Kick-off: closed-loop stepper motor, 60 mm frame

Our customer is a motion-control brand that sells motor-and-drive kits through its web shop to builders of small routers, engravers and test rigs. They need a closed-loop stepper motor for the drive they already sell. Volume is 20,000 a year.

Performance: 3 N m holding torque, 1.8 degrees a step, work at up to 1,000 rpm (torque may fall with speed). The drive gives 5 A to each of two phases from 20 to 50 V DC. It reads 1,000 lines a turn on differential channels A and B, at 5 V.

Machine side, fixed: 60 mm square flange, four 5 mm holes on a 50 mm square, screws entered from behind; pilot 36 h8, 1.6 high; shaft 8 mm, 20.6 long, with a flat 0.5 deep and 15 long. Drive side, fixed: DE-9 male plug and four-way 5.08 mm terminal plug.

Limits: 120 mm behind the mounting face, cables included; the motor's body no more than 17 mm outside the 60 mm square; 1.6 kg without the cables.

Loads: 90 N sideways on the shaft, 10 mm from the flange, and 15 N along it.

Environment: indoors, up to 40 °C, full current held without a break. Winding within class B, 130 °C. Winding to iron must stand 500 V AC for a minute. IP30.

Parcels get dropped, and customers tap couplings on. A push on the shaft end must not reach the encoder. People also lift motors by their cables, so each must stand a 60 N pull. When a motor comes back, the encoder and its cable must be changeable without taking the rotor out.

We have presses, lathes, mills, grinders, moulding, casting, winding and paint in house. Suppliers cover forgings, springs, rubber, magnets, bearings, circuit boards, extrusions, cable sets and plating.

**Design reasoning**

**What the loads come to**

The flange fixes the section at 60 mm square, and the drive fixes the current at 5 A. Torque must therefore come from iron, magnets and turns. The side load acts 16.75 mm ahead of the front bearing's middle, and the bearings are 72.5 apart. The front one takes 90 × (72.5 + 16.75) / 72.5 = 111 N, small for a 10 × 26 × 8 ball bearing. At the shaft's flat, 3 N m gives 16 × 3,000 / (π × 7.5³) = 36 MPa. The side load bends the 8 mm step, 12.25 behind it, with 22 MPa; even tripled by the notch, that is far below the 240 MPa or so that 303 stands in fatigue. Strength is not the problem. Torque density, heat and the encoder's safety are.

**Three newton metres from a 36 mm rotor**

A hybrid rotor with 50 teeth and four phase states gives 200 steps a turn. With 52 mm of core on a 36.45 rotor, the pull at the surface is 3 / (2π × 0.0182² × 0.052) = 28 kPa. That needs strong magnets and a very small air gap.

I could instead lengthen the stack and relax the gap. Using the whole 120 mm would add 12 mm at about 19 g/mm, or 0.23 kg, and take the motor to 1.68 kg. The limit allows only 8 mm of it, an eighth more stack, which buys little gap, so the stack stays at 63.

One magnet between two 26 mm cores would be simpler. An N42SH ring of 34 × 12.7 has 781 mm² of face and gives at most 1.0 mWb. Over a 13 mm core that averages 0.67 T; over a 26 mm core, half as much. So I use two magnets and four 13 mm cores. The two middle cores are turned over, which sets them half a tooth on.

The shaft runs through both magnets. A magnetic steel core of 12.5 mm would carry 123 mm² × 1.5 T = 0.18 mWb past each one, so the shaft is stainless 303.

The stator has eight poles of six teeth. Each pole carries 18 turns of 0.8 wire. I estimate 3.2 N m cold and 3.1 with hot magnets. Per phase that is 3.2 / (√2 × 5) = 0.45 N m/A, so 1,000 rpm raises about 0.45 × 105 = 47 V. With 24 turns it would be 63 V, above the supply.

**A gap of 0.075 that must never close**

The stator bore is honed to 36.6, and the rotor is ground on its shaft. Their limits leave at least 0.0695. Against that I estimate, cold and at worst, 0.019 from the spigot (0.008 play in the smallest bore, 0.011 off its seat's axis), 0.017 from the bearing and its seat, 0.014 run-out, 0.015 give under magnetic pull and 0.003 from the side load: 0.068 in all. A gap of 0.05 could rub.

Each end bell therefore has a 36.59 spigot that enters the honed bore, turned together with its bearing seat. Four M3 tie screws clamp bells and stack. At 1.5 kN each and friction 0.15, on a 30 mm radius, they hold 27 N m against turning.

The bearings stop on shaft shoulders 64.5 apart, so the height of the rotor sheets does not matter to them. A wave washer pushes the rotor forward with about 47 N, above the 15 N thrust. A shim picked at assembly takes up the stack's scatter.

**Heat and insulation in the slots**

A phase has 0.45 ohm with its leads. Its four coils are 4 × 18 turns of 0.16 m, or 11.5 m of 0.503 mm² copper, and make up 0.40 ohm of that; the rest warms the cable. The winding's loss is 2 × 5² × 0.40 = 20 W cold and about 28 W hot. With 2 K/W from the bolted-on case to air and 6.7 K/W from each varnished coil to iron, the winding reaches 40 + 56 + 28/8 × 6.7 = 119 °C. Both resistances are estimates, and a tenth more on each would bring it to the limit, so the temperature must be measured on a bolted-on motor, standing and at 1,000 rpm, where iron loss adds heat.

Two moulded insulators in PA6 V0 line the slots from either end. Liners that only butt would gape on a long stack and lift off a short one. Mine are 35 and 30 long, so they lap by 2 in the 63 stack. Their ends are thinned to 0.2 to slide into each other.

**An encoder that survives the parcel**

A magnetic sensor at the shaft end would be tougher. But an error of half a degree, common for that type, is 0.5 × 50 = 25 electrical degrees here. A glass disc with its lines centred within 0.01 at an 11 mm radius errs by 0.05 degrees, or 2.6 electrical. I take the disc and protect it.

The washer goes solid after 0.35. The disc has 0.8 behind it in the reader's 2.0 slot, so 0.45 is left with the shaft pushed in. The disc's brass hub slides on the shaft and is locked against a 0.5 feeler. Two dowels locate the board on the rear bell. A line driver on the board, not drawn here, makes the differential signals.

**Cables over the side, not out of the back**

The cover ends 108 behind the flange. A 6 mm cable leaving rearward needs some 30 mm to turn, which makes 138. So both cables rise into a low hood on one side, 15 proud, and leave it forward. A two-part rubber block under the hood grips them in grooves of 0.85 of their diameters. It also shuts the hood's mouth. A cable tie round both jackets bears on the block's back.

**What 20,000 a year asks of the shapes**

That is 2.5 million stator sheets and 2.1 million rotor sheets, so both come from progressive dies in 0.5 mm M400-50A, with half-sheared pegs that lock each pack. An end sheet with holes parts one pack from the next.

The bells are die-cast A380 with 1.5 to 3 degrees of draft and stock left for the lathe. Cover and hood are moulded in PA6-GF30. The rubber is pressed NBR. Shaft and hub are turned, and the shaft's journals and knurl are ground. Bearings, magnets, disc, reader, connectors and screws are bought.

**Assembly and repair**

The stator is stacked, lined, wound, wired to its junction board, varnished, honed and tested. The cores are pressed on the shaft and ground, and then the bearings are pressed on. The rear bell takes washer, stator and rotor; then come shim, front bell and tie screws, and the rotor is magnetised in place. Encoder board and disc go on together, then the cover, cables and hood.

For repair, the hood comes off, the cable tie is cut and the encoder cable unplugs. With the cover off, the board's three screws out and the hub's set screw loosened, board and disc slide off as a pair. The rotor stays in.

**Check against the brief**

- Holding torque 3 N m: to be tested; estimate 3.1 to 3.2.
- Step 1.8 degrees; 1,000 lines, 5 V: met. Differential: open until the line driver is added to the board's model.
- 1,000 rpm: to be tested. With 47 V of 50 used up by the motor's own voltage, torque there will be well below 3 N m. A 20 V supply is less than half of that, so 1,000 rpm can't be promised on it. Coils for 20 V would have 7 turns and hold only 3.2 × 7/18 = 1.2 N m, so I ask the buyer: may the kit call for a supply near 50 V at that speed?
- Machine and drive interfaces: met as drawn, with flange 60, holes 5 on 50, pilot 36 h8 × 1.6, shaft 8 × 20.6, flat 0.5 × 15; DE-9 male and four-way 5.08 plugs.
- Length 120: met, 108. Outside the square 17: met, 15 at the hood. Mass 1.6 kg without the cables: met by calculation, 1.45.
- Side load 90 N: met for the bearings, 111 N at the front one against a static rating of 1.96 kN; that the rotor then still clears the stator rests on the estimated 0.068 against 0.0695 and is to be tested. Thrust 15 N: met on the washer's estimated 47 N.
- Winding 130 °C: to be tested; estimate 119. The case nears 100 °C at full standing current, and the PA6 must be bought in a heat-stabilised grade. The encoder's electronics and the rubber sit close to that case; how they last there is to be tested. It also burns fingers, and the standing current rules out a cool case: the kit's instructions must demand an airy guard wherever hands reach, and the warning label must carry the hot-surface sign.
- 500 V AC: to be tested on every stator.
- IP30: met; the 1.5 gap round the shaft stops the 2.5 test wire and is backed by a shielded bearing.
- Shaft push: met for travel, 0.45 left. Shock on the glass is to be tested.
- Cable pull 60 N: to be tested; I estimate 75 N on the thinner cable before the tie bears.
- Encoder and its cable changeable: met. The motor cable is soldered inside, so a damaged one means opening the motor.
- 20,000 a year: dies, casting and moulding suit it, but honing is neither in house nor on the suppliers' list; its source and output must be settled. The price is honing and grinding every motor, with only 0.0015 of air gap to spare at worst.

The model that follows still has a blank warning label. It can't be released until the line driver is in the board's model, honing has a source, the winding's temperature has been measured, the burn protection is settled and the buyer has answered the supply question.

design.py (build123d, millimetres) builds the pieces and their assembly, and ends with product, the parts list, where each made piece names the folder of its shop programs. Its other words: bodies: what moves as one, the first standing still; joins: how the copies of a body hold; joints: a tree, each at 0 in the pose drawn; flexible: thin and springy; cables: drawn only; order: each copy with the way it comes from, and how far; show: about six seconds of the product at work; stands: false if it is held, hung or bolted down; mounted: what a wall, door or bench holds; in_place: wound, tied or threaded where it sits; carries: the load of its use; yearly: how many are made in a year; spec: the ratings, loads, sizes and flows of such a product; drives: what moves each axis; tools: tool points with their payload; tolerances: datums, sizes and fits that matter, by piece. Part 1 of 2:

FILE: design.py
"""Closed-loop hybrid stepper motor: 60 mm frame, 3 N m, 1.8 degrees a step, 1000-line encoder.

The motor's pieces are built with z along the shaft and y toward the cable outlet.
"""
import math

from build123d import *


# ---- Frame and mounting face (60 mm stepper flange: pilot 36, four holes on a 50 square) ----
FRAME = 60.0
RECESS, RECESS_R, LOBE_R = 10.0, 4.0, 2.0
FLANGE_T, FLANGE_R = 7.0, 3.5
MOUNT_PITCH, MOUNT_D, MOUNT_MOUTH, FLANGE_BLEND = 50.0, 5.0, 5.8, 0.6
PILOT_D, PILOT_H = 36.0, 1.6
SCREW_OUT, SCREW_SIDE = 26.5, 17.0  # eight screw places, one in each lobe
NOTCH_W = 6.6  # open pocket round a screw head
TIE_SEAT, COVER_SEAT = 3.4, 3.0
TIE_L = 80.0
M3_CLEAR = 3.4
AXIS_HEIGHT = FRAME / 2

# ---- Lengths along the shaft, from the flange face ----
SHEET_T, STATOR_SHEETS = 0.5, 126  # the die gauges the strip and stacks to height, within half a sheet
FRONT_L, REAR_L, COVER_L = 11.5, 12.5, 19.0
STACK_L = STATOR_SHEETS * SHEET_T
STACK_FRONT = -FRONT_L
STACK_REAR = STACK_FRONT - STACK_L
STACK_MID = STACK_FRONT - STACK_L / 2
BODY_REAR = STACK_REAR - REAR_L

# ---- Stator sheet ----
POLES, POLE_TEETH, TOOTH_PITCH = 8, 6, 6.9
BORE_D, AIR_GAP = 36.6, 0.075
NECK_W, SHOE_BACK, YOKE_IN = 6.8, 20.6, 26.9  # pole neck, from the shoe to the yoke
SLOT_MOUTH, SLOT_R, YOKE_R = 2.2, 0.8, 10.0
STATOR_GAP = (1.5, 1.0, 0.8)  # tooth gap: mouth, floor, depth
MARK_R, MARK_DEPTH = 1.5, 0.5  # index notch in one recess
PEG_D, PEG_H, PEG_TIGHT = 1.5, 0.25, 0.02  # half-sheared interlocks
STATOR_PEG = (28.0, 12.5)

# ---- Insulators and winding ----
LINER_T, LINER_PLAY, LINER_L, LINER_DRAFT = 0.6, 0.05, 30.0, 0.5
LINER_LAP = 2.0  # the front liners run on over the rear ones' ends, so each slot is lined from end to end
SCARF_ANGLE, SCARF_TIP = 3.0, 0.2  # both ends are thinned there and lead into each other
FRONT_SCARF_R, REAR_SCARF_R = 0.25, 0.35  # in the slot's corners, at each scarf's narrow end
FRONT_LINER_L = STACK_L - LINER_L + LINER_LAP
SCARF_L = FRONT_LINER_L - LINER_L
RIM_H, RIM_OVER, RIM_BORE, SADDLE_H, SADDLE_R = 6.0, 0.3, 40.2, 0.9, 0.8
REAR_RIM_H = 7.2  # holds the junction board 1.8 off the coil heads; the leads' ends are cropped to TAIL_PROUD
LUG_W, LUG_T, LUG_H, LUG_PLAY, LUG_ANGLES = 3.0, 0.8, 1.6, 0.1, (45, 135, 270)  # locate the junction board, one way only
WIRE_D, ENAMEL, TURNS = 0.8, 0.02, 18  # 0.45 ohm a phase with its leads
WIRE_PITCH, LAYER_PITCH = 0.86, 0.9
START_LANE, LANES = -0.2, 4  # along the pole, in pitches; the start tail lies beside the layers
COIL_SIDE, COIL_END, COIL_R = 4.75, 1.32, 1.3  # first layer from the pole's middle and above the stack; its bend
JUNCTION_FLATS, JUNCTION_BORE, JUNCTION_T = 54.2, 39.2, 1.0
TAIL_PROUD, TAIL_HOLE = 0.8, 1.2
LEAD_PITCH, LEAD_Y, LEAD_HOLE = 3.2, 25.1, 1.4
JUNCTION_FACE = STACK_REAR - REAR_RIM_H - JUNCTION_T

# ---- Rotor ----
ROTOR_D = BORE_D - 2 * AIR_GAP
ROTOR_STOCK = 0.1  # a side, ground off the teeth once the cores are on the shaft
ROTOR_TEETH, CORE_SHEETS = 50, 26  # each core is stacked to height, within half a sheet
ROTOR_GAP = (1.55, 0.9, 1.0)  # tooth gap: mouth, floor, depth
ROTOR_PEGS, ROTOR_PEG_R = 5, 11.5
KNURL_D, CORE_TIGHT = 12.5, 0.05  # the knurl's crests are ground to this size
KEY_W, KEY_PLAY, KEY_H, KEY_R, KEYWAY_DEPTH = 3.0, 0.04, 0.8, 0.3, 1.0  # a tongue in each sheet's bore clocks the cores
KEY_ANGLE = 90 / ROTOR_TEETH  # a quarter tooth from the tongue to a gap: a core that is turned over stands half a tooth on
MAGNET_D, MAGNET_BORE, MAGNET_T = 34.0, 12.7, 2.5
CORE_BORE = KNURL_D - CORE_TIGHT
CORE_L = CORE_SHEETS * SHEET_T
ROTOR_L = 4 * CORE_L + 2 * MAGNET_T
ROTOR_AHEAD = 0.5  # of the stator's middle: the cores stack up from the collar, so their scatter needs room at the rear
ROTOR_MID = STACK_MID + ROTOR_AHEAD
ROTOR_FRONT, ROTOR_REAR = ROTOR_MID + ROTOR_L / 2, ROTOR_MID - ROTOR_L / 2

# ---- Bearings (6000 with clearance C3: 10 x 26 x 8); both stop on shoulders of the shaft ----
BEARING_BORE, BEARING_D, BEARING_W = 10.0, 26.0, 8.0
INNER_RING_D, OUTER_RING_BORE, SHIELD_T = 15.1, 21.2, 0.3
BALL_D, BALL_CIRCLE = 4.76, 18.0
SHOULDER_SPAN = 64.5
JOURNAL_D, SEAT_D = BEARING_BORE + 0.003, BEARING_D + 0.01  # the inner rings are pressed on, the outer rings slide
SHIM = (25.8, 19.1, 0.6)  # DIN 988, one or two rings picked from 0.1 to 1.1 to set the wave washer's gap
WAVE, WAVE_GAP, WAVE_PRESS = (25.4, 21.0, 0.4), 0.75, 0.2  # 47 N; a harder push moves the rotor back by 0.35
FRONT_BEARING = STACK_MID + SHOULDER_SPAN / 2
REAR_SHOULDER = STACK_MID - SHOULDER_SPAN / 2
REAR_BEARING = REAR_SHOULDER - BEARING_W
FRONT_FLOOR = FRONT_BEARING + BEARING_W + SHIM[2]
REAR_FLOOR = REAR_BEARING - WAVE_GAP

# ---- End bells ----
STOCK = 0.4  # left on the castings for the lathe
DRAFT_OUT, DRAFT_IN = 1.5, 3.0
SPIGOT_D, SPIGOT_H, SPIGOT_CLEAR = BORE_D - 0.01, 1.5, 0.2  # centres in the stator's honed bore
POCKET_FLATS, FRONT_POCKET = 55.8, 7.0  # room for the coil heads
SHAFT_HOLE, LEAD_IN = 11.0, 0.4
FRONT_PARTING = -FLANGE_T / 2
BACK_T, RIDGE = 2.5, 0.1  # the rear bell's back wall ends in a ridge at the parting
REAR_PARTING = BACK_T - REAR_L
LIP_D, LIP_T, LIP_H = 55.5, 1.8, 1.2  # centres the cover
POST_D, POST_H, POST_R, POST_ANGLES = 6.0, 3.0, 22.0, (30, 150, 270)  # carry the encoder board
DOWEL_D, DOWEL_L, DOWEL_ANGLES = 2.5, 6.0, (210, 330)  # ISO 2338, on two more posts: they locate the encoder board
DOWEL_SEAT, DOWEL_PILOT, LOCATING_PLAY = 2.48, 2.3, 0.05
WAY_W, WAY_Y, WAY_L = 15.0, 20.5, 5.0  # cable way through the rear bell and the cover; the motor cable's jacket passes it

# ---- Limits of what centres the rotor and keeps its ends clear; a pair is under and over the size as drawn ----
SEAT_FIT, JOURNAL_FIT = (-0.01, 0.006), (-0.005, 0.001)  # the lower three quarters of 26 H7, and 10 j5
SPIGOT_FIT, CORE_FIT = (-0.012, 0.004), (-0.024, 0.024)
SPIGOT_ZONE, PILOT_ZONE, FACE_PLACE = 0.022, 0.05, 0.05  # spigot and pilot about the seat's axis; faces along it

# ---- Encoder ----
ENCODER_D, ENCODER_TOP, ENCODER_SLOT, BOARD_T, M25_CLEAR = 52.0, 22.0, 9.0, 1.6, 2.7
BOARD_FACE = BODY_REAR - POST_H - BOARD_T
READER_IN, READER_L, READER_W, READER_H = 8.3, 11.0, 11.0, 9.0
READER_THROAT, READER_ARM, READER_SLOT = 14.0, 3.5, 2.0
READER_PEG, READER_PEG_D = (11.0, 4.0), 1.5  # two locating pegs, either side of the optical centre
DISC_D, DISC_T, DISC_FLOAT = 25.6, 0.7, 0.1  # 1000 lines at a radius of 11; the bore leaves room to centre them on the hub
DISC_GAP = 0.5  # to the reader's inner arm, set with a feeler; 0.8 is left behind it, and 0.45 when the shaft is pushed in
HUB_FLANGE_D, HUB_FLANGE_T, HUB_D, HUB_L, HUB_BORE, HUB_SCREW = 15.0, 1.0, 12.0, 7.4, 6.35, 4.7
HUB_FACE = BOARD_FACE - READER_ARM - DISC_GAP + HUB_FLANGE_T
HUB_FREE = 0.8  # from the shaft's shoulder: room to set the gap
SET_SCREW_D, SET_SCREW_L = 2.5, 3.0
READER_PIN_X, PIN_PITCH, PIN_D, PIN_HOLE, PIN_L = 17.0, 2.0, 0.5, 0.75, 3.4
SOCKET_Y, SOCKET_WAYS = 15.5, 6  # JST PH
SOCKET_W, SOCKET_BACK, SOCKET_MOUTH, SOCKET_H = 13.9, 1.35, 6.25, 4.8
PLUG_PROUD, PLUG_TIGHT = 2.0, 0.04

# ---- Shaft ----
SHAFT_D, SHAFT_OUT = 8.0, 20.6
FLAT_DEPTH, FLAT_L, STUB_FLAT_L = 0.5, 15.0, 5.0
STOP_D, STUB_D = 14.0, HUB_BORE - 0.02  # the collar stops the cores and the front bearing
START_D, KNURL_OVER = CORE_BORE - 0.05, 0.5  # a core slides over this step and finds the keyway before the knurl grips it
RELIEF_W, RELIEF_DEPTH = 0.8, 0.15  # at the three shoulders that locate
SHAFT_END = HUB_FACE - HUB_L
SHAFT_CHAMFER, STEP_CHAMFER, CENTRE_D = 0.5, 0.3, 2.0
# each step, from the tip: diameter, and where it ends
SHAFT_STEPS = [(SHAFT_D, FRONT_BEARING + BEARING_W + 0.5), (JOURNAL_D, FRONT_BEARING), (STOP_D, ROTOR_FRONT), (KNURL_D, ROTOR_REAR - KNURL_OVER),
               (START_D, REAR_SHOULDER), (JOURNAL_D, REAR_BEARING - 0.5), (SHAFT_D, HUB_FACE + HUB_FREE), (STUB_D, SHAFT_END)]
# each relief: the diameter that it is sunk in, its shoulder, and the side on which it lies
RELIEFS = [(JOURNAL_D, FRONT_BEARING, 1), (KNURL_D, ROTOR_FRONT, -1), (JOURNAL_D, REAR_SHOULDER, -1)]
KEYWAY_FLOOR = KNURL_D / 2 - KEYWAY_DEPTH

# ---- Cover ----
WALL, DRAFT = 2.0, 1.0
INSIDE_R = 0.5
DOME_FOOT, DOME_TOP, DOME_H, DOME_BLEND, COVER_EDGE = 48.0, 39.0, 2.0, 3.0, 0.5
COVER_BOSS_D, COVER_WAY_L = 6.8, 11.0
TAPPING_BOSS, TAPPING_FOOT, TAPPING_PILOT = 4.4, 23.0, 1.8

# ---- Cable outlet: x along the shaft, z up ----
OUTLET_L, OUTLET_W, OUTLET_H, OUTLET_AT = 33.5, 32.0, 13.5, -88.25
OUTLET_TOP_W, SHOULDER_H = 20.0, 4.8
REAR_SLOPE, FRONT_SLOPE = (4.0, 5.0), (2.5, 2.0)  # run, rise
OUTLET_PITCH_L, OUTLET_PITCH_W, TOWER_T = 16.6, 25.4, 1.6
PIP_D, PIP_DEPTH, PIP_H = 1.2, 0.15, 4.0  # the small round dent in the near side wall
MOUTH_W, MOUTH_H, MOUTH_Y, MOUTH_R = 17.4, 8.0, 5.1, 3.0
PAD_T, PAD_FITTED, PAD_LIP, PAD_SINK = 2.1, 1.5, 0.8, 0.1
PAD_RIM, PAD_RELIEF = 2.0, 0.5  # only the pad's rim is squeezed, by 15 to 29 %
COLLAR_D, COLLAR_L = 4.8, 1.65  # the outlet's screws clamp these onto bell and cover
WINDOW_L = 11.5  # in the pad; the encoder plug passes it
GRIP_REAR, GRIP_FRONT, GRIP_W, WING_W = 0.5, 12.8, 18.0, 22.0  # the block that grips the cables, and its wings under the screw pockets
GRIP_FACE = -4.0  # its back face, square to the cables and measured along them
GRIP_SQUEEZE, GRIP_SEAL = 0.8, 0.3  # squeezed by so much from above and below, and against the screw towers
GRIP_HOLES = 0.85  # of the cables' diameters
STRAP_W, STRAP_T, STRAP_BITE, STRAP_HEAD = 2.5, 1.0, 0.2, (4.5, 3.5, 4.0)  # a cable tie round both jackets, behind the block
GRIP_TOP = OUTLET_H - WALL + GRIP_SQUEEZE
JACKET_END = GRIP_FACE - STRAP_HEAD[2] - 0.3
MOTOR_CABLE_D, ENCODER_CABLE_D, LEAD_D, CORE_D = 6.0, 4.5, 1.6, 1.0
MOTOR_CABLE_Y, ENCODER_CABLE_Y, CABLE_H, CABLE_SKEW = -2.1, 4.0, 4.2, 25  # the cables leave toward the far side
OUTLET_BASE = FRAME + PAD_FITTED

# ---- Labels: length, height, middle along the shaft, middle above the axis ----
LABEL_T, LABEL_R = 0.1, 1.5
WIRING_LABEL = (46.5, 34.0, -45.7, 0.5)
WARNING_LABEL = (16.0, 30.0, -96.8, -1.8)

# ---- Plugs, lying behind the motor ----
DSUB_AT, DSUB_L, DSUB_W, DSUB_H, DSUB_SCREWS = (-45.0, 72.0), 36.0, 31.0, 15.0, 25.0  # DE-9
TERMINAL_AT, TERMINAL_PITCH, TERMINAL_L, TERMINAL_H = (-19.0, 44.0), 5.08, 18.0, 15.0


def polar(r, degrees):
    return r * math.cos(math.radians(degrees)), r * math.sin(math.radians(degrees))


def turned(point, degrees):
    return polar(math.hypot(*point[:2]), math.degrees(math.atan2(point[1], point[0])) + degrees)


def slope(height, degrees):
    return height * math.tan(math.radians(degrees))


def quarters(point):
    return [turned(point, 90 * k) for k in range(4)]


POLE_ANGLE = 360 / POLES
ARC_HANDLE = 4 * (math.sqrt(2) - 1) / 3
TIE_PLACES = quarters((SCREW_OUT, SCREW_SIDE))
COVER_PLACES = quarters((SCREW_OUT, -SCREW_SIDE))
MOUNT_PLACES = quarters((MOUNT_PITCH / 2, MOUNT_PITCH / 2))
POST_PLACES = [polar(POST_R, a) for a in POST_ANGLES]
DOWEL_PLACES = [polar(POST_R, a) for a in DOWEL_ANGLES]
STATOR_PEG_PLACES = quarters(STATOR_PEG) + quarters(STATOR_PEG[::-1])
ROTOR_PEG_PLACES = [polar(ROTOR_PEG_R, 360 * k / ROTOR_PEGS) for k in range(ROTOR_PEGS)]
STATOR_GAP_ANGLES = [POLE_ANGLE * p + TOOTH_PITCH * (k - (POLE_TEETH - 2) / 2) for p in range(POLES) for k in range(POLE_TEETH - 1)]
MARK_PLACE = polar(math.sqrt(2) * (FRAME / 2 - RECESS + RECESS_R) - RECESS_R + MARK_R - MARK_DEPTH, 45)
LEAD_PLACES = [(LEAD_PITCH * (k - 1.5), LEAD_Y) for k in range(4)]
READER_PINS = [(READER_PIN_X, PIN_PITCH * (k - 1.5)) for k in range(4)]
READER_PEGS = [(READER_PEG[0], side * READER_PEG[1]) for side in (-1, 1)]
SOCKET_PINS = [(PIN_PITCH * ((SOCKET_WAYS - 1) / 2 - k), SOCKET_Y) for k in range(SOCKET_WAYS)]
OUTLET_FRONT_SCREW, OUTLET_REAR_SCREW = OUTLET_AT + OUTLET_PITCH_L / 2, OUTLET_AT - OUTLET_PITCH_L / 2
OUTLET_SIDES = (-OUTLET_PITCH_W / 2, OUTLET_PITCH_W / 2)
COVER_PINS = [(x, BODY_REAR - OUTLET_REAR_SCREW + back) for x in OUTLET_SIDES for back in (0, TAPPING_BOSS)]
CABLE_WAY = (*polar(1, CABLE_SKEW), 0)
CABLE_SECTION = Plane(origin=(OUTLET_PITCH_L / 2, MOTOR_CABLE_Y, CABLE_H), x_dir=(*polar(1, CABLE_SKEW + 90), 0), z_dir=CABLE_WAY)
JACKETS = [(0, MOTOR_CABLE_D), ((ENCODER_CABLE_Y - MOTOR_CABLE_Y) * CABLE_WAY[0], ENCODER_CABLE_D)]  # place across that section, diameter
BASE = (Align.CENTER, Align.CENTER, Align.MIN)
TOP = (Align.CENTER, Align.CENTER, Align.MAX)
FRONT_INNER_SIDE = Location((0, 0, STACK_FRONT), (180, 0, 0))
FROM_TOP = Plane(origin=(0, FRAME / 2, 0), x_dir=(1, 0, 0), z_dir=(0, 1, 0))


# ---- Shared outlines ----
def body_outline(inset=0.0):
    """The square with four recessed corners."""
    half = FRAME / 2 - inset
    with BuildSketch() as outline:
        Rectangle(2 * half, 2 * half)
        with GridLocations(FRAME, FRAME, 2, 2):
            RectangleRounded(2 * (RECESS + inset), 2 * (RECESS + inset), RECESS_R + inset, mode=Mode.SUBTRACT)
        fillet([v for v in outline.vertices() if max(abs(v.X), abs(v.Y)) > half - 0.01], max(LOBE_R - inset, 1.0))
    return outline.sketch


def octagon(flats):
    with BuildSketch() as outline:
        RegularPolygon(flats / 2, POLES, major_radius=False, rotation=POLE_ANGLE / 2)
        fillet(outline.vertices(), YOKE_R + flats / 2 - YOKE_IN)
    return outline.sketch


def head_notch(width, reach=10.0):
    """A pocket round a screw head, open toward +x."""
    with BuildSketch() as outline:
        SlotCenterPoint((reach / 2, 0), (0, 0), width)
    return outline.sketch


def notch_places(places):
    return [Location((x, y), 90 * k) for k, (x, y) in enumerate(places)]


def slot_corners(inset=0.0):
    """A winding slot about the x axis: shoe, neck and yoke of the pole below it, and the same above."""
    half = POLE_ANGLE / 2
    side = NECK_W / 2 + inset
    shoe = turned((SHOE_BACK + inset * (1 - math.sin(math.radians(half))) / math.cos(math.radians(half)), side), -half)
    yoke = turned((YOKE_IN - inset, side), -half)
    return [shoe, yoke, ((YOKE_IN - inset) / math.cos(math.radians(half)), 0), (yoke[0], -yoke[1]), (shoe[0], -shoe[1])]


def slot_outline(inset=0.0, radius=SLOT_R):
    with BuildSketch() as outline:
        Polygon(*slot_corners(inset), align=None)
        corners = outline.vertices().sort_by(Axis.X)
        fillet(corners[:-1], radius)
        fillet(outline.vertices().sort_by(Axis.X)[-1], YOKE_R - inset)
    return outline.sketch


def gap_corners(radius, gap, way):
    """A tooth gap on the x axis, sunk outward (way 1) or inward (way -1) from that radius."""
    mouth, floor, depth = gap
    side = [(radius - way * 0.5, mouth / 2), (radius - way * 0.1, mouth / 2), (radius + way * depth, floor / 2)]
    return ([(x, -y) for x, y in side] + side[::-1])[::way]


# ---- Stator ----
def stator_outline():
    with BuildSketch() as sheet:
        add(body_outline())
        Circle(BORE_D / 2, mode=Mode.SUBTRACT)
        with PolarLocations(0, POLES, POLE_ANGLE / 2):
            add(slot_outline(), mode=Mode.SUBTRACT)
            Rectangle(SHOE_BACK + 1, SLOT_MOUTH, align=(Align.MIN, Align.CENTER), mode=Mode.SUBTRACT)
        with Locations(*[Rot(Z=a) for a in STATOR_GAP_ANGLES]):
            Polygon(*gap_corners(BORE_D / 2, STATOR_GAP, 1), align=None, mode=Mode.SUBTRACT)
        with Locations(*TIE_PLACES, *COVER_PLACES):
            Circle(M3_CLEAR / 2, mode=Mode.SUBTRACT)
        with Locations(MARK_PLACE):
            Circle(MARK_R, mode=Mode.SUBTRACT)
    return sheet.sketch


def rotor_outline():
    with BuildSketch() as sheet:
        Circle(ROTOR_D / 2)
        Circle(CORE_BORE / 2, mode=Mode.SUBTRACT)
        with Locations((CORE_BORE / 2, 0)):
            RectangleRounded(2 * KEY_H, KEY_W - KEY_PLAY, KEY_R)
        with PolarLocations(0, ROTOR_TEETH, KEY_ANGLE):
            Polygon(*gap_corners(ROTOR_D / 2, ROTOR_GAP, -1), align=None, mode=Mode.SUBTRACT)
    return sheet.sketch


def lamination(outline, pegs, pierced):
    """A sheet with pegs that lock in the pits of the next; the end sheet of a pack has holes there."""
    with BuildPart() as sheet:
        extrude(outline, SHEET_T)
        with BuildSketch():
            with Locations(*pegs):
                Circle(PEG_D / 2)
        extrude(amount=SHEET_T if pierced else PEG_H, mode=Mode.SUBTRACT)
        if not pierced:
            with BuildSketch(Plane.XY.offset(SHEET_T)):
                with Locations(*pegs):
                    Circle((PEG_D + PEG_TIGHT) / 2)
            extrude(amount=PEG_H)
    return sheet.part


def make_stator_sheet():
    return lamination(stator_outline(), STATOR_PEG_PLACES, pierced=False)


def make_stator_end_sheet():
    return lamination(stator_outline(), STATOR_PEG_PLACES, pierced=True)


def make_rotor_sheet():
    return lamination(rotor_outline(), ROTOR_PEG_PLACES, pierced=False)


def make_rotor_end_sheet():
    return lamination(rotor_outline(), ROTOR_PEG_PLACES, pierced=True)


def room_outlines(inset, radius):
    """The insides of the eight slot liners, so far from the iron, each with the slit that the winding needle passes."""
    with BuildSketch() as outlines:
        with PolarLocations(0, POLES, POLE_ANGLE / 2):
            add(slot_outline(inset, radius))
            with Locations((SHOE_BACK, 0)):
                Rectangle(4, SLOT_MOUTH + 0.6)
    return outlines.sketch


def winding_rooms(rim):
    """The eight rooms inside the slot liners."""
    with BuildPart() as rooms:
        with BuildSketch(Plane.XY.offset(rim)):
            add(room_outlines(LINER_PLAY + LINER_T - slope(rim, LINER_DRAFT), 0.5))
        extrude(amount=-rim - LINER_L, taper=LINER_DRAFT)
    return rooms.part


def coil_channel(rim):
    """The room for one coil head, over the rounded saddle on the pole."""
    wall, middle = LINER_PLAY + LINER_T, (SHOE_BACK + YOKE_IN) / 2
    with BuildPart() as channel:
        with BuildSketch(Plane.XY.offset(rim)):
            with Locations((middle, 0)):
                Rectangle(YOKE_IN - SHOE_BACK - 2 * wall + 2 * slope(rim, LINER_DRAFT), NECK_W + 4 * wall)
        extrude(amount=-rim, taper=LINER_DRAFT)
        with BuildSketch(Plane.YZ):
            RectangleRounded(NECK_W + 2 * wall + 0.2, 2 * SADDLE_H, SADDLE_R)
        extrude(amount=FRAME, mode=Mode.SUBTRACT)
    return channel.part


def slot_insulator(rim, length):
    """z = 0 lies on the stack's end; the liners reach down the slots."""
    with BuildPart() as insulator:
        extrude(octagon(2 * (YOKE_IN + RIM_OVER)), rim, taper=LINER_DRAFT)
        with BuildSketch(Plane.XY.offset(rim)):
            Circle(RIM_BORE / 2 + slope(rim, LINER_DRAFT))
        extrude(amount=-rim, taper=LINER_DRAFT, mode=Mode.SUBTRACT)
        with BuildSketch():
            with PolarLocations(0, POLES, POLE_ANGLE / 2):
                add(slot_outline(LINER_PLAY))
        extrude(amount=-length, taper=LINER_DRAFT)
        add(winding_rooms(rim), mode=Mode.SUBTRACT)
        with PolarLocations(0, POLES):
            add(coil_channel(rim), mode=Mode.SUBTRACT)
    return insulator.part


def make_insulator():
    """Its liners are scarfed inside at their ends, and lie there between the rear ones and the iron."""
    with BuildPart() as insulator:
        add(slot_insulator(RIM_H, FRONT_LINER_L))
        with BuildSketch(Plane.XY.offset(-LINER_L)):
            add(room_outlines(LINER_PLAY + slope(FRONT_LINER_L, LINER_DRAFT) + SCARF_TIP + slope(SCARF_L, SCARF_ANGLE), FRONT_SCARF_R))
        extrude(amount=-SCARF_L, taper=-SCARF_ANGLE, mode=Mode.SUBTRACT)
    return insulator.part


def outer_scarfs():
    """The room round the rear liners' ends, into which the front liners slide."""
    with BuildPart() as room:
        with Locations((0, 0, -LINER_L)):
            Box(FRAME, FRAME, SCARF_L, align=BASE)
        with BuildSketch(Plane.XY.offset(-LINER_L)):
            with PolarLocations(0, POLES, POLE_ANGLE / 2):
                add(slot_outline(LINER_PLAY + slope(LINER_L, LINER_DRAFT) + LINER_T - SCARF_TIP, REAR_SCARF_R))
        extrude(amount=SCARF_L, taper=-SCARF_ANGLE, mode=Mode.SUBTRACT)
    return room.part


def lug_places(way):
    """On the middle of the rim's outer wall; way is -1 for the insulator, which is fitted face down."""
    return [Rot(Z=way * angle) * Pos(YOKE_IN + (RIM_OVER - LINER_PLAY - LINER_T) / 2, 0) for angle in LUG_ANGLES]


def make_rear_insulator():
    """Its higher rim carries the junction board."""
    with BuildPart() as insulator:
        add(slot_insulator(REAR_RIM_H, LINER_L))
        add(outer_scarfs(), mode=Mode.SUBTRACT)
        with BuildSketch(Plane.XY.offset(REAR_RIM_H)):
            with Locations(*lug_places(-1)):
                RectangleRounded(LUG_T, LUG_W, 0.3)
        extrude(amount=LUG_H, taper=DRAFT)
    return insulator.part


def coil_path():
    """One coil's wire: its start, its quarter bends (from, corner, to) and its finish. The pole lies along +x, the tails point to the rear.

    Over each end of the pole the wire moves on by half a pitch; at the shoe and at the yoke it turns back, one layer further out.
    """
    def point(lane, y, z):
        return Vector((SHOE_BACK + YOKE_IN) / 2 + (lane - (LANES + START_LANE) / 2) * WIRE_PITCH, y, z)

    tail = JUNCTION_FACE - TAIL_PROUD - STACK_MID
    lane, layer, way, side, bends = START_LANE, 0, 0.5, 1, []
    for _ in range(2 * TURNS - 1):
        back = not 0.5 <= round(2 * lane) / 2 + way <= LANES
        way = -way if back else way
        to, to_layer = round(2 * lane) / 2 + way, layer + back
        y, to_y, z = side * (COIL_SIDE + layer * LAYER_PITCH), -side * (COIL_SIDE + to_layer * LAYER_PITCH), side * (STACK_L / 2 + COIL_END + to_layer * LAYER_PITCH)
        r, to_r, half = side * (COIL_R + layer * LAYER_PITCH), side * (COIL_R + to_layer * LAYER_PITCH), (lane + to) / 2
        bends += [(point(lane, y, z - r), point(lane, y, z), point(half, y - r, z)), (point(half, to_y + to_r, z), point(half, to_y, z), point(to, to_y, z - to_r))]
        lane, layer, side = to, to_layer, -side
    return point(START_LANE, COIL_SIDE, tail), bends, point(lane, to_y, tail)


def make_coil():
    here, bends, finish = coil_path()
    with BuildPart() as coil:
        with BuildSketch(Plane(origin=here)):
            Circle(WIRE_D / 2 + ENAMEL)
        with BuildLine() as path:
            for a, corner, b in bends:
                Line(here, a)
                Bezier(a, a + (corner - a) * ARC_HANDLE, b + (Vector(b.X, corner.Y, corner.Z) - b) * ARC_HANDLE, b)
                here = b
            Line(here, finish)
        sweep(path=path.wire())
    return coil.part


COIL_STARTS, COIL_FINISHES = ([turned(tuple(end), POLE_ANGLE * k) for k in range(POLES)] for end in coil_path()[::2])


def make_junction_board():
    """Joins the coils into two phases and takes the four motor leads."""
    with BuildPart() as board:
        with BuildSketch():
            add(octagon(JUNCTION_FLATS))
            Circle(JUNCTION_BORE / 2, mode=Mode.SUBTRACT)
            with Locations(*COIL_STARTS, *COIL_FINISHES):
                Circle(TAIL_HOLE / 2, mode=Mode.SUBTRACT)
            with Locations(*LEAD_PLACES):
                Circle(LEAD_HOLE / 2, mode=Mode.SUBTRACT)
            with Locations(*[place * Pos(LUG_T, 0) for place in lug_places(1)]):
                RectangleRounded(3 * LUG_T + 2 * LUG_PLAY, LUG_W + 2 * LUG_PLAY, 0.5, mode=Mode.SUBTRACT)
        extrude(amount=JUNCTION_T)
    return board.part


# ---- End bells ----
def coil_pocket(depth):
    """The cast ring-shaped room round the bearing boss, from a stator face at z = 0 down."""
    with BuildPart() as pocket:
        extrude(Plane.XY.offset(STOCK) * octagon(POCKET_FLATS), -depth - STOCK, taper=DRAFT_IN)
        boss = SPIGOT_D / 2 + STOCK / 2
        with Locations((0, 0, -depth)):
            Cone(boss + slope(depth + SPIGOT_H + STOCK, DRAFT_OUT), boss, depth + SPIGOT_H + STOCK, align=BASE, mode=Mode.SUBTRACT)
        fillet(pocket.faces().sort_by(Axis.Z)[0].edges(), 0.8)
    return pocket.part


def bearing_boss(floor):
    """The cast boss, above a stator face at z = 0, and the core that hollows it down to the floor."""
    top, boss = SPIGOT_H + STOCK, SPIGOT_D / 2 + STOCK / 2
    with BuildPart() as proud:
        with Locations((0, 0, STOCK)):
            Cone(boss + slope(SPIGOT_H, DRAFT_OUT), boss, SPIGOT_H, align=BASE)
    with BuildPart() as core:
        with BuildSketch(Plane.XY.offset(top)):
            Circle(SEAT_D / 2 - STOCK / 2)
        extrude(amount=floor + STOCK - top, taper=DRAFT_IN)
        fillet(core.faces().sort_by(Axis.Z)[0].edges(), 0.8)
    return proud.part, core.part


def turned_away(floor):
    """What the lathe takes off a bell's inner side: stator face (z = 0), spigot, bearing seat and shaft hole."""
    seat, spigot, top = SEAT_D / 2, SPIGOT_D / 2, SPIGOT_H
    with BuildPart() as cut:
        with BuildSketch(Plane.XZ):
            Polygon((0, floor - 6), (SHAFT_HOLE / 2, floor - 6), (SHAFT_HOLE / 2, floor), (seat, floor), (seat, top - LEAD_IN), (seat + LEAD_IN, top),
                    (spigot - LEAD_IN, top), (spigot, top - LEAD_IN), (spigot, -SPIGOT_CLEAR), (spigot + 1, -SPIGOT_CLEAR), (spigot + 1, 0),
                    (FRAME, 0), (FRAME, top + 1), (0, top + 1), align=None)
        revolve(axis=Axis.Z)
    return cut.part


def flange_blends():
    """The fillet in each corner recess, where the body meets the back of the flange."""
    with BuildPart() as blends:
        extrude(Plane.XY.offset(FRONT_PARTING) * body_outline(), STACK_FRONT - FRONT_PARTING, taper=DRAFT_OUT)
        with Locations((0, 0, -FLANGE_T)):
            Box(2 * FRAME, 2 * FRAME, 1, align=BASE)
        fillet(blends.faces().filter_by(Plane.XY).sort_by(Axis.Z)[1].inner_wires()[0].edges(), FLANGE_BLEND)
        with BuildSketch(Plane.XY.offset(-FLANGE_T)):
            Rectangle(FRAME - FLANGE_BLEND, FRAME - FLANGE_BLEND)
        extrude(amount=-2 * FLANGE_BLEND, taper=DRAFT_IN, mode=Mode.INTERSECT)
    return blends.part


def front_bell_casting():
    parting = Plane.XY.offset(FRONT_PARTING)
    boss, core = bearing_boss(STACK_FRONT - FRONT_FLOOR)
    with BuildPart() as bell:
        with BuildSketch(parting) as flange:
            RectangleRounded(FRAME, FRAME, FLANGE_R)
        extrude(amount=STOCK - FRONT_PARTING, taper=DRAFT_OUT)
        extrude(flange.sketch, -FLANGE_T - FRONT_PARTING, taper=DRAFT_OUT)
        extrude(parting * body_outline(), STACK_FRONT - STOCK - FRONT_PARTING, taper=DRAFT_OUT)
        add(flange_blends())
        with Locations(*[(x, y, -FLANGE_T) for x, y in MOUNT_PLACES]):
            Cone(MOUNT_MOUTH / 2, MOUNT_D - MOUNT_MOUTH / 2, MOUNT_MOUTH - MOUNT_D, align=BASE, mode=Mode.SUBTRACT)
        with BuildSketch(Plane.XY.offset(STOCK)):
            Circle(PILOT_D / 2 + STOCK)
        extrude(amount=PILOT_H, taper=DRAFT_IN)
        with BuildPart(mode=Mode.SUBTRACT) as notches:
            with BuildSketch(Plane.XY.offset(STOCK)):
                with Locations(*notch_places(TIE_PLACES)):
                    add(head_notch(NOTCH_W + 0.4))
            extrude(amount=-TIE_SEAT - STOCK, taper=DRAFT_IN)
            fillet(notches.edges().group_by(Axis.Z)[0], 0.5)
        with Locations(FRONT_INNER_SIDE):
            add(boss)
            add([coil_pocket(FRONT_POCKET), core], mode=Mode.SUBTRACT)
    return bell.part


def make_front_bell():
    """z = 0 is the mounting face."""
    with BuildPart() as bell:
        add(front_bell_casting())
        with Locations(FRONT_INNER_SIDE):
            add(turned_away(STACK_FRONT - FRONT_FLOOR), mode=Mode.SUBTRACT)
        with BuildSketch(Plane.XZ):  # mounting face and pilot
            Polygon((0, PILOT_H), (PILOT_D / 2 - LEAD_IN, PILOT_H), (PILOT_D / 2, PILOT_H - LEAD_IN), (PILOT_D / 2, 0), (FRAME, 0),
                    (FRAME, PILOT_H + 1), (0, PILOT_H + 1), align=None)
        revolve(axis=Axis.Z, mode=Mode.SUBTRACT)
        with Locations(*MOUNT_PLACES):
            Hole(MOUNT_D / 2, FLANGE_T)
        with Locations(*TIE_PLACES):
            Hole(M3_CLEAR / 2)
    return bell.part


def lead_way():
    """The window that lets the motor leads out of the rear bell."""
    with BuildPart() as way:
        with BuildSketch(Plane.XY.offset(-REAR_L - LIP_H)):
            with Locations((0, WAY_Y + RECESS)):
                RectangleRounded(WAY_W + 0.8, 2 * RECESS, 1.5)
        extrude(amount=WAY_L + LIP_H, taper=DRAFT_IN)
        fillet(way.faces().sort_by(Axis.Z)[-1].edges(), 0.8)
    return way.part


def rear_bell_casting():
    parting, back = Plane.XY.offset(REAR_PARTING), Plane.XY.offset(-REAR_L)
    boss, core = bearing_boss(REAR_FLOOR - STACK_REAR)
    with BuildPart() as bell:
        extrude(parting * body_outline(RIDGE), STOCK - REAR_PARTING, taper=DRAFT_OUT)
        extrude(parting * body_outline(), -BACK_T, taper=DRAFT_IN)
        fillet(bell.faces().sort_by(Axis.Z)[0].edges(), COVER_EDGE)
        add(boss)
        add([coil_pocket(-REAR_PARTING), core], mode=Mode.SUBTRACT)
        with BuildSketch(Plane.XZ):  # lip for the cover
            with Locations((LIP_D / 2 - LIP_T / 2, -REAR_L - LIP_H / 2)):
                Trapezoid(LIP_T, LIP_H, 82, rotation=180)
        revolve(axis=Axis.Z)
        with BuildSketch(back):
            with Locations(*POST_PLACES, *DOWEL_PLACES):
                Circle(POST_D / 2)
        extrude(amount=-POST_H - STOCK, taper=DRAFT_IN)
        add(lead_way(), mode=Mode.SUBTRACT)
    return bell.part


def make_rear_bell():
    """z = 0 lies on the stack."""
    with BuildPart() as bell:
        add(rear_bell_casting())
        add(turned_away(REAR_FLOOR - STACK_REAR), mode=Mode.SUBTRACT)
        split(bisect_by=Plane.XY.offset(-REAR_L - POST_H))  # the posts are milled level
        with Locations(*TIE_PLACES, *COVER_PLACES):
            Hole(3 / 2)  # M3
        with Locations(*POST_PLACES):
            Hole(2.5 / 2)  # M2.5
        with Locations(*[Location((x, y, -REAR_L - POST_H), (180, 0, 0)) for x, y in DOWEL_PLACES]):
            CounterBoreHole(DOWEL_PILOT / 2, DOWEL_SEAT / 2, DOWEL_L - BOARD_T)
        with Locations(FROM_TOP):
            with Locations(*[(x, STACK_REAR - OUTLET_FRONT_SCREW) for x in OUTLET_SIDES]):
                Hole(2.5 / 2, 6)  # M2.5
    return bell.part


# ---- Rotor ----
def shaft_profile(stock=0.0):
    """The shaft's outline (radius, z) from the tip to the rear end; stock is left on the ground steps, which are all but the collar."""
    points, start, collar = [], SHAFT_OUT, SHAFT_STEPS.index((STOP_D, ROTOR_FRONT))
    for k, (d, end) in enumerate(SHAFT_STEPS):
        more = stock * (k != collar)
        r, edge = d / 2 + more, (SHAFT_CHAMFER if k == 0 else STEP_CHAMFER) + more
        points += [(r - edge, start), (r, start - edge)] if k <= collar else [(r, start)]
        if d == KNURL_D:  # it ramps down to the next step
            points += [(r, end + edge)]
        else:
            points += [(r, end + edge), (r - edge, end)] if k >= collar else [(r, end)]
        start = end
    return points


def make_shaft():
    with BuildPart() as shaft:
        with BuildSketch(Plane.XZ):
            centre = slope(CENTRE_D / 2, 60)
            Polygon((0, SHAFT_END + centre), (CENTRE_D / 2, SHAFT_END), *shaft_profile()[::-1], (CENTRE_D / 2, SHAFT_OUT), (0, SHAFT_OUT - centre), align=None)
        revolve(axis=Axis.Z)
        for d, z, length in ((SHAFT_D, SHAFT_OUT, FLAT_L), (STUB_D, SHAFT_END, STUB_FLAT_L)):
            with Locations((d / 2, 0, z)):
                Box(2 * FLAT_DEPTH, d, 2 * length, mode=Mode.SUBTRACT)
        for d, z, side in RELIEFS:
            with Locations((0, 0, z + (side - 1) * RELIEF_W / 2)):
                add(ring(STOP_D, d - 2 * RELIEF_DEPTH, RELIEF_W), mode=Mode.SUBTRACT)
        with Locations((KEYWAY_FLOOR, 0, STACK_MID)):
            Box(STOP_D, KEY_W, SHOULDER_SPAN + 2, align=(Align.MIN, Align.CENTER, Align.CENTER), mode=Mode.SUBTRACT)
    return shaft.part


def ring(outside, bore, thickness):
    with BuildPart() as part:
        with BuildSketch():
            Circle(outside / 2)
            Circle(bore / 2, mode=Mode.SUBTRACT)
        extrude(amount=thickness)
    return part.part


def make_ring_magnet():
    return ring(MAGNET_D, MAGNET_BORE, MAGNET_T)


def make_bearing_shim():
    return ring(*SHIM)


def make_bearing_inner_ring():
    with BuildPart() as inner:
        add(ring(INNER_RING_D, BEARING_BORE, BEARING_W))
        with Locations((0, 0, BEARING_W / 2)):
            Torus(BALL_CIRCLE / 2, BALL_D / 2 + 0.03, mode=Mode.SUBTRACT)
    return inner.part


def make_bearing_outer_ring():
    with BuildPart() as outer:
        add(ring(BEARING_D, OUTER_RING_BORE, BEARING_W))
        chamfer(outer.edges().filter_by(GeomType.CIRCLE).sort_by(SortBy.RADIUS)[-2:], 0.3)
        with Locations((0, 0, SHIELD_T)):
            add(ring(OUTER_RING_BORE, INNER_RING_D + 0.6, BEARING_W - 2 * SHIELD_T))
        with Locations((0, 0, BEARING_W / 2)):
            Torus(BALL_CIRCLE / 2, BALL_D / 2)
    return outer.part


def make_wave_washer():
    outside, bore, thickness = WAVE
    rise = WAVE_GAP + WAVE_PRESS - thickness
    with BuildPart() as washer:
        rims = [Edge.make_spline([(*polar(d / 2, a), rise * (1 - math.cos(math.radians(3 * a))) / 2) for a in range(0, 360, 15)],
                                 periodic=True, parameters=list(range(25))) for d in (bore, outside)]
        extrude(Face.make_surface_from_curves(*rims), thickness, dir=(0, 0, 1))
    return washer.part


# ---- Encoder ----
def make_disc_hub():
    """z = 0 faces the motor. It slides on the shaft's stub until the set screw is tightened."""
    with BuildPart() as hub:
        Cylinder(HUB_FLANGE_D / 2, HUB_FLANGE_T, align=TOP)
        Cylinder(HUB_D / 2, HUB_L, align=TOP)
        Hole(HUB_BORE / 2)
        chamfer(hub.faces().sort_by(Axis.Z)[0].outer_wire().edges() + hub.faces().sort_by(Axis.Z)[-1].inner_wires()[0].edges(), LEAD_IN)
        with Locations(Plane.YZ.shift_origin((0, 0, -HUB_SCREW))):
            Cylinder(SET_SCREW_D / 2, HUB_D, align=BASE, mode=Mode.SUBTRACT)  # M2.5
    return hub.part


def make_code_disc():
    return ring(DISC_D, HUB_D + DISC_FLOAT, DISC_T)


def make_encoder_board():
    """Its parts face the cover; the slot clears the shaft."""
    with BuildPart() as board:
        with BuildSketch():
            Circle(ENCODER_D / 2)
            with Locations((0, ENCODER_TOP)):
                Rectangle(ENCODER_D, ENCODER_D, align=(Align.CENTER, Align.MIN), mode=Mode.SUBTRACT)
            add(head_notch(ENCODER_SLOT, ENCODER_D), rotation=180, mode=Mode.SUBTRACT)
            with Locations(*POST_PLACES):
                Circle(M25_CLEAR / 2, mode=Mode.SUBTRACT)
            for places, d in ((DOWEL_PLACES, DOWEL_D), (READER_PEGS, READER_PEG_D)):
                with Locations(*places):
                    Circle((d + LOCATING_PLAY) / 2, mode=Mode.SUBTRACT)
            with Locations(*READER_PINS, *SOCKET_PINS):
                Circle(PIN_HOLE / 2, mode=Mode.SUBTRACT)
        extrude(amount=BOARD_T)
    return board.part


def make_encoder_reader():
    """A fork with the lamp in one arm and the photodiodes in the other; z = 0 lies on the board."""
    with BuildPart() as reader:
        with Locations((READER_IN + READER_L / 2, 0)):
            Box(READER_L, READER_W, READER_H, align=BASE)
        chamfer(reader.faces().sort_by(Axis.X)[0].edges().filter_by(Axis.Z), 2)
        with Locations((0, 0, READER_ARM)):
            Box(2 * READER_THROAT, READER_W, READER_SLOT, align=BASE, mode=Mode.SUBTRACT)
        with Locations(*READER_PEGS):
            Cylinder(READER_PEG_D / 2, BOARD_T, align=TOP)
        chamfer(reader.edges().group_by(Axis.Z)[0], 0.3)
        with Locations(*READER_PINS):
            Cylinder(PIN_D / 2, PIN_L, align=TOP)
    return reader.part


def plug_section(tight=0.0):
    """The plug with its key, across the socket's mouth."""
    with BuildSketch() as section:
        with Locations((0, SOCKET_H / 2)):
            Rectangle(SOCKET_W - 1.2 + tight, SOCKET_H - 1.4 + tight)
        with Locations((0, SOCKET_H - 0.6)):
            Rectangle(3 * PIN_PITCH + tight, 1.2)
    return section.sketch


def make_encoder_socket():
    with BuildPart() as socket:
        with Locations((0, SOCKET_Y - SOCKET_BACK)):
            Box(SOCKET_W, SOCKET_BACK + SOCKET_MOUTH, SOCKET_H, align=(Align.CENTER, Align.MIN, Align.MIN))
        extrude(Plane.XZ.offset(-SOCKET_Y - SOCKET_MOUTH) * plug_section(), SOCKET_MOUTH - 1.4, mode=Mode.SUBTRACT)
        with Locations(*SOCKET_PINS):
            Cylinder(PIN_D / 2, PIN_L, align=TOP)
    return socket.part


def make_encoder_plug():
    with BuildPart() as plug:
        mouth = Plane.XZ.offset(-SOCKET_Y - SOCKET_MOUTH)
        extrude(mouth * plug_section(PLUG_TIGHT), SOCKET_MOUTH - 1.4)
        with BuildSketch(mouth):
            with Locations((0, SOCKET_H / 2)):
                Rectangle(SOCKET_W, SOCKET_H - 0.4)
        extrude(amount=-PLUG_PROUD)
    return plug.part


# ---- Cover and outlet ----
def cover_room():
    """The hollow of the cover, round its screw bosses."""
    depth = COVER_L - WALL
    with BuildPart() as room:
        extrude(body_outline(WALL), -depth, taper=DRAFT)
        fillet(room.faces().sort_by(Axis.Z)[0].edges(), INSIDE_R)
        with Locations((0, 0, -depth)):
            Cone(DOME_TOP / 2 - 0.4, DOME_FOOT / 2 - 0.4, DOME_H, align=TOP)
        with Locations(*[(x, y, 0) for x, y in COVER_PLACES]):
            Cone(COVER_BOSS_D / 2 + slope(depth, DRAFT), COVER_BOSS_D / 2, depth, align=TOP, mode=Mode.SUBTRACT)
        with BuildSketch(Plane.XY.offset(-depth)):  # the walls behind the screw heads
            with Locations(*notch_places(COVER_PLACES)):
                add(head_notch(NOTCH_W + 2 * TOWER_T))
        extrude(amount=COVER_SEAT, taper=DRAFT, mode=Mode.SUBTRACT)
        with BuildSketch(Plane.XY.offset(-depth)):  # bosses for the outlet's tapping screws
            with Locations(*[(x, TAPPING_FOOT + RECESS / 2) for x in OUTLET_SIDES]):
                RectangleRounded(TAPPING_BOSS, RECESS, 1.0)
        extrude(amount=depth + OUTLET_REAR_SCREW - BODY_REAR + TAPPING_BOSS / 2, taper=DRAFT, mode=Mode.SUBTRACT)
    return room.part


def cover_way():
    """The notch that lets the leads up into the outlet."""
    with BuildPart() as way:
        with BuildSketch():
            with Locations((0, FRAME / 2)):
                Rectangle(WAY_W + 0.8, RECESS)
        extrude(amount=-COVER_WAY_L, taper=DRAFT_IN)
        fillet(way.faces().sort_by(Axis.Z)[0].edges().filter_by(Axis.Y), 1.5)
    return way.part


def cover_screw_holes():
    with BuildPart() as holes:
        with Locations(*[(x, y, 0) for x, y in COVER_PLACES]):
            Cone(M3_CLEAR / 2, M3_CLEAR / 2 + slope(COVER_L - COVER_SEAT, DRAFT / 2), COVER_L - COVER_SEAT, align=TOP)
    return holes.part


def cover_pilot_holes():
    """One for each tapping screw, and one behind it that cores out the boss."""
    with BuildPart() as holes:
        with Locations(FROM_TOP):
            with Locations(*COVER_PINS):
                Cone(TAPPING_PILOT / 2 - 0.06, TAPPING_PILOT / 2, FRAME / 2 - TAPPING_FOOT + 0.5, align=TOP)
    return holes.part


def make_cover():
    """z = 0 lies on the rear bell."""
    with BuildPart() as cover:
        extrude(body_outline(), -COVER_L, taper=DRAFT)
        fillet(cover.faces().sort_by(Axis.Z)[0].edges(), COVER_EDGE)
        with Locations((0, 0, -COVER_L)):
            Cone(DOME_TOP / 2, DOME_FOOT / 2, DOME_H, align=TOP)
        fillet([e for e in cover.edges().filter_by(GeomType.CIRCLE) if e.is_closed], DOME_BLEND)
        with BuildSketch(Plane.XY.offset(-COVER_L)):
            with Locations(*notch_places(COVER_PLACES)):
                add(head_notch(NOTCH_W))
        extrude(amount=COVER_SEAT, taper=DRAFT, mode=Mode.SUBTRACT)
        add([cover_room(), cover_way(), cover_screw_holes(), cover_pilot_holes()], mode=Mode.SUBTRACT)
    return cover.part

def outlet_shape(inset=0.0):
    """The hood with its sloped shoulders; inset gives the room inside it."""
    x, y, top = OUTLET_L / 2, OUTLET_W / 2, OUTLET_H
    lean = lambda z: slope(z, DRAFT)
    rear, front, under = top - REAR_SLOPE[1], top - FRONT_SLOPE[1], -2 * WALL
    with BuildPart() as shape:
        with BuildSketch(Plane.YZ):
            Polygon((-y + lean(under), under), (y - lean(under), under), (y - lean(SHOULDER_H), SHOULDER_H), (OUTLET_TOP_W / 2, top),
                    (-OUTLET_TOP_W / 2, top), (-y + lean(SHOULDER_H), SHOULDER_H), align=None)
            offset(amount=-inset, kind=Kind.INTERSECTION) if inset else None
        extrude(amount=OUTLET_L, both=True)
        with BuildSketch(Plane.XZ):
            Polygon((-x + lean(under), under), (x - lean(under), under), (x - lean(front), front), (x - FRONT_SLOPE[0], top),
                    (-x + REAR_SLOPE[0], top), (-x + lean(rear), rear), align=None)
            offset(amount=-inset, kind=Kind.INTERSECTION) if inset else None
        extrude(amount=OUTLET_W, both=True, mode=Mode.INTERSECT)
        split(bisect_by=Plane.XY)
    return shape.part


OUTLET_POCKETS = [Location((x, y), math.copysign(90, y)) for x in (-OUTLET_PITCH_L / 2, OUTLET_PITCH_L / 2) for y in OUTLET_SIDES]


def outlet_room():
    """The hollow of the outlet, round its screw towers, with the cables' mouth and the screw holes."""
    floor = SHOULDER_H - WALL
    with BuildPart() as room:
        add(outlet_shape(WALL))
        fillet([e for e in room.edges() if e.center().Z > 0.1], INSIDE_R)
        with BuildSketch(Plane.XY.offset(OUTLET_H)):
            with Locations(*OUTLET_POCKETS):
                add(head_notch(NOTCH_W + 2 * TOWER_T))
        extrude(amount=floor - OUTLET_H, taper=DRAFT, mode=Mode.SUBTRACT)
        with BuildSketch(Plane.XY.offset(floor)):
            with Locations(*OUTLET_POCKETS):
                add(head_notch(M25_CLEAR + 2 * TOWER_T))
        extrude(amount=-floor, taper=DRAFT, mode=Mode.SUBTRACT)
        with BuildSketch(Plane.YZ.offset(OUTLET_L / 2 - WALL - 1)) as mouth:
            with Locations((MOUTH_Y, 0)):
                Trapezoid(MOUTH_W, MOUTH_H, 90 - DRAFT_IN, align=(Align.CENTER, Align.MIN))
            fillet(mouth.vertices().group_by(Axis.Y)[-1], MOUTH_R)
        extrude(amount=WALL + 1)
        with Locations(*[Pos(Z=SHOULDER_H) * place for place in OUTLET_POCKETS]):
            Cone(M25_CLEAR / 2 + slope(SHOULDER_H + COLLAR_L, DRAFT / 2), M25_CLEAR / 2, SHOULDER_H + COLLAR_L, align=TOP)
    return room.part


def make_outlet():
    with BuildPart() as outlet:
        add(outlet_shape())
        fillet([e for e in outlet.edges() if e.center().Z > 0.1], 0.3)
        with BuildSketch(Plane.XY.offset(OUTLET_H)):
            with Locations(*OUTLET_POCKETS):
                add(head_notch(NOTCH_W))
        extrude(amount=SHOULDER_H - OUTLET_H, taper=DRAFT, mode=Mode.SUBTRACT)
        with Locations(*OUTLET_POCKETS):
            Cone(COLLAR_D / 2 - slope(COLLAR_L, DRAFT), COLLAR_D / 2, COLLAR_L, align=TOP)
        with Locations(Plane.XZ.offset(OUTLET_W / 2 - slope(PIP_H, DRAFT) - PIP_DEPTH)):
            with Locations((0, PIP_H)):
                Cone(PIP_D / 2 - PIP_DEPTH, PIP_D / 2 + PIP_DEPTH, 2 * PIP_DEPTH, align=BASE, mode=Mode.SUBTRACT)
        add(outlet_room(), mode=Mode.SUBTRACT)
    return outlet.part


def grip_outline(width, tower):
    """The rubber block from above: pressed between the two front screw towers, its back square to the cables."""
    with BuildSketch() as outline:
        with Locations((GRIP_REAR, 0)):
            Rectangle(GRIP_FRONT - GRIP_REAR, width, align=(Align.MIN, Align.CENTER))
        with Locations(Location((OUTLET_PITCH_L / 2, MOTOR_CABLE_Y), CABLE_SKEW) * Pos(GRIP_FACE, 0)):
            Rectangle(OUTLET_L, OUTLET_W, align=(Align.MAX, Align.CENTER), mode=Mode.SUBTRACT)
        with Locations(*OUTLET_POCKETS):
            Circle(tower / 2 + TOWER_T - slope(OUTLET_H - SHOULDER_H, DRAFT) - GRIP_SEAL, mode=Mode.SUBTRACT)
    return outline.sketch


def cable_grooves():
    with BuildPart() as grooves:
        with BuildSketch(CABLE_SECTION.offset(GRIP_FACE - 1)):
            for aside, d in JACKETS:
                with Locations((aside, 0)):
                    Circle(GRIP_HOLES * d / 2)
        extrude(amount=OUTLET_L / 2)
    return grooves.part


def make_grommet():
    """A pad under the outlet, with the lower half of the block that shuts the outlet and grips both cables."""
    with BuildPart() as grommet:
        length, width, middle = OUTLET_L + PAD_LIP - 0.2, OUTLET_W - 0.2, (PAD_LIP / 2 + 0.1, 0)
        with BuildSketch(Plane.XY.offset(PAD_SINK)):
            with Locations(middle):
                RectangleRounded(length, width, 0.5)
            with Locations((GRIP_REAR - WINDOW_L / 2, 0)):
                RectangleRounded(WINDOW_L, WAY_W, 1.5, mode=Mode.SUBTRACT)
            with Locations(*OUTLET_POCKETS):
                Circle(COLLAR_D / 2, mode=Mode.SUBTRACT)
        extrude(amount=-PAD_T)
        with BuildSketch(Plane.XY.offset(PAD_SINK - PAD_T)):
            with Locations(middle):
                RectangleRounded(length - 2 * PAD_RIM, width - 2 * PAD_RIM, 0.5)
        extrude(amount=PAD_RELIEF, mode=Mode.SUBTRACT)
        extrude(Pos(Z=-COLLAR_L - GRIP_SQUEEZE) * grip_outline(GRIP_W, NOTCH_W), COLLAR_L + GRIP_SQUEEZE + CABLE_H)
        extrude(grip_outline(WING_W, M25_CLEAR), SHOULDER_H - WALL + GRIP_SEAL)
        add(cable_grooves(), mode=Mode.SUBTRACT)
    return grommet.part


def make_grommet_cap():
    """The block's upper half: the finished cables are laid in, and the outlet's roof presses it down on them."""
    with BuildPart() as cap:
        extrude(Pos(Z=CABLE_H) * grip_outline(GRIP_W, NOTCH_W), GRIP_TOP - CABLE_H)
        add(cable_grooves(), mode=Mode.SUBTRACT)
    return cap.part


def round_jackets(more):
    """The outline that a strap takes round both cables, so much outside them."""
    (_, large), (apart, small) = JACKETS
    angle = math.degrees(math.acos((large - small) / 2 / apart))
    (x0, y0), (x1, y1) = polar(large / 2 + more, angle), polar(small / 2 + more, angle)
    with BuildSketch() as outline:
        with BuildLine():
            ThreePointArc((x0, y0), (-large / 2 - more, 0), (x0, -y0))
            Line((x0, -y0), (apart + x1, -y1))
            ThreePointArc((apart + x1, -y1), (apart + small / 2 + more, 0), (apart + x1, y1))
            Line((apart + x1, y1), (x0, y0))
        make_face()
    return outline.sketch


def make_cable_tie():
    """As drawn tight and cropped; z lies along the cables."""
    with BuildPart() as tie:
        extrude(round_jackets(STRAP_T - STRAP_BITE), STRAP_W / 2, both=True)
        extrude(round_jackets(-STRAP_BITE), STRAP_W / 2, both=True, mode=Mode.SUBTRACT)
        with Locations((STRAP_HEAD[0] / 2, MOTOR_CABLE_D / 2)):
            Box(*STRAP_HEAD, align=(Align.CENTER, Align.MIN, Align.CENTER))
    return tie.part


def label(length, height):
    with BuildPart() as film:
        with BuildSketch():
            RectangleRounded(length, height, LABEL_R)
        extrude(amount=LABEL_T)
    return film.part


def make_wiring_label():
    return label(*WIRING_LABEL[:2])


def make_warning_label():
    return label(*WARNING_LABEL[:2])


# ---- Bought screws and plugs ----
def socket_screw(d, length, head_d, head_h, key):
    """ISO 4762; without a head, the set screw ISO 4026."""
    with BuildPart() as screw:
        Cylinder(d / 2, length, align=TOP)
        chamfer(screw.edges().sort_by(Axis.Z)[0], 0.12 * d)
        if head_h:
            Cylinder(head_d / 2, head_h, align=BASE)
            fillet(screw.edges().sort_by(Axis.Z)[-1], 0.1 * d)
        with BuildSketch(Plane.XY.offset(head_h)):
            RegularPolygon(key / 2, 6, major_radius=False)
        extrude(amount=-0.5 * d if head_h else -0.4 * d, mode=Mode.SUBTRACT)
    return screw.part


def pan_screw(d, length, head_d, head_h, point=0.0):
    """ISO 7045 with a cross recess; with a point, the tapping screw ISO 7049."""
    tip = (0.1 * d, point) if point else (0.38 * d, 0.12 * d)
    with BuildPart() as screw:
        with BuildSketch(Plane.XZ):
            with BuildLine():
                Polyline((0.28 * head_d, head_h), (0, head_h), (0, -length), (tip[0], -length), (d / 2, tip[1] - length), (d / 2, 0), (head_d / 2, 0), (head_d / 2, 0.45 * head_h))
                RadiusArc((head_d / 2, 0.45 * head_h), (0.28 * head_d, head_h), -0.7 * head_h)
            make_face()
        revolve(axis=Axis.Z)
        for plane in (Plane.XZ, Plane.YZ):
            with BuildSketch(plane):
                Polygon((-0.1 * d, 0.3 * head_h), (0.1 * d, 0.3 * head_h), (0.5 * d, head_h), (-0.5 * d, head_h), align=None)
            extrude(amount=0.11 * d, both=True, mode=Mode.SUBTRACT)
    return screw.part


def make_tie_screw():
    return pan_screw(3, TIE_L, 5.6, 2.4)


def make_cover_screw():
    return socket_screw(3, 25, 5.5, 3, 2.5)


def make_set_screw():
    return socket_screw(SET_SCREW_D, SET_SCREW_L, 0, 0, 1.3)


def make_board_screw():
    return pan_screw(2.5, 6, 5, 2.1)


def make_outlet_screw():
    return pan_screw(2.5, 10, 5, 2.1)


def make_tapping_screw():
    return pan_screw(2.2, 13, 4.2, 1.8, point=1.76)


def make_dowel():
    with BuildPart() as dowel:
        Cylinder(DOWEL_D / 2, DOWEL_L, align=BASE)
        chamfer(dowel.edges().filter_by(GeomType.CIRCLE), 0.1 * DOWEL_D)
    return dowel.part


def make_dsub_plug():
    """DE-9 male in its hood; the cable enters at the origin, along +x."""
    with BuildPart() as plug:
        with BuildSketch() as hood:
            Polygon((0, -6), (8, -6), (22, -DSUB_W / 2), (DSUB_L, -DSUB_W / 2), (DSUB_L, DSUB_W / 2), (22, DSUB_W / 2), (8, 6), (0, 6), align=None)
            fillet(hood.vertices(), 1.5)
        extrude(amount=DSUB_H / 2, both=True)
        chamfer(plug.faces().filter_by(Plane.XY).edges(), 1)
        face = Plane.YZ.offset(DSUB_L)
        with BuildSketch(face) as shell:
            Trapezoid(18.6, 9, 80, rotation=180)
            fillet(shell.vertices(), 2.5)
            offset(amount=-0.5, mode=Mode.SUBTRACT)
            with Locations(*[(2.77 * (k - 4) / 2, 1.42 * (-1) ** k) for k in range(9)]):
                Circle(0.5)
            with GridLocations(DSUB_SCREWS, 0, 2, 1):
                Circle(1.4)
        extrude(amount=6)
        with BuildSketch(Plane.YZ.offset(6)):  # thumb screws
            with GridLocations(DSUB_SCREWS, 0, 2, 1):
                Circle(2.5)
        extrude(amount=18)
    return plug.part
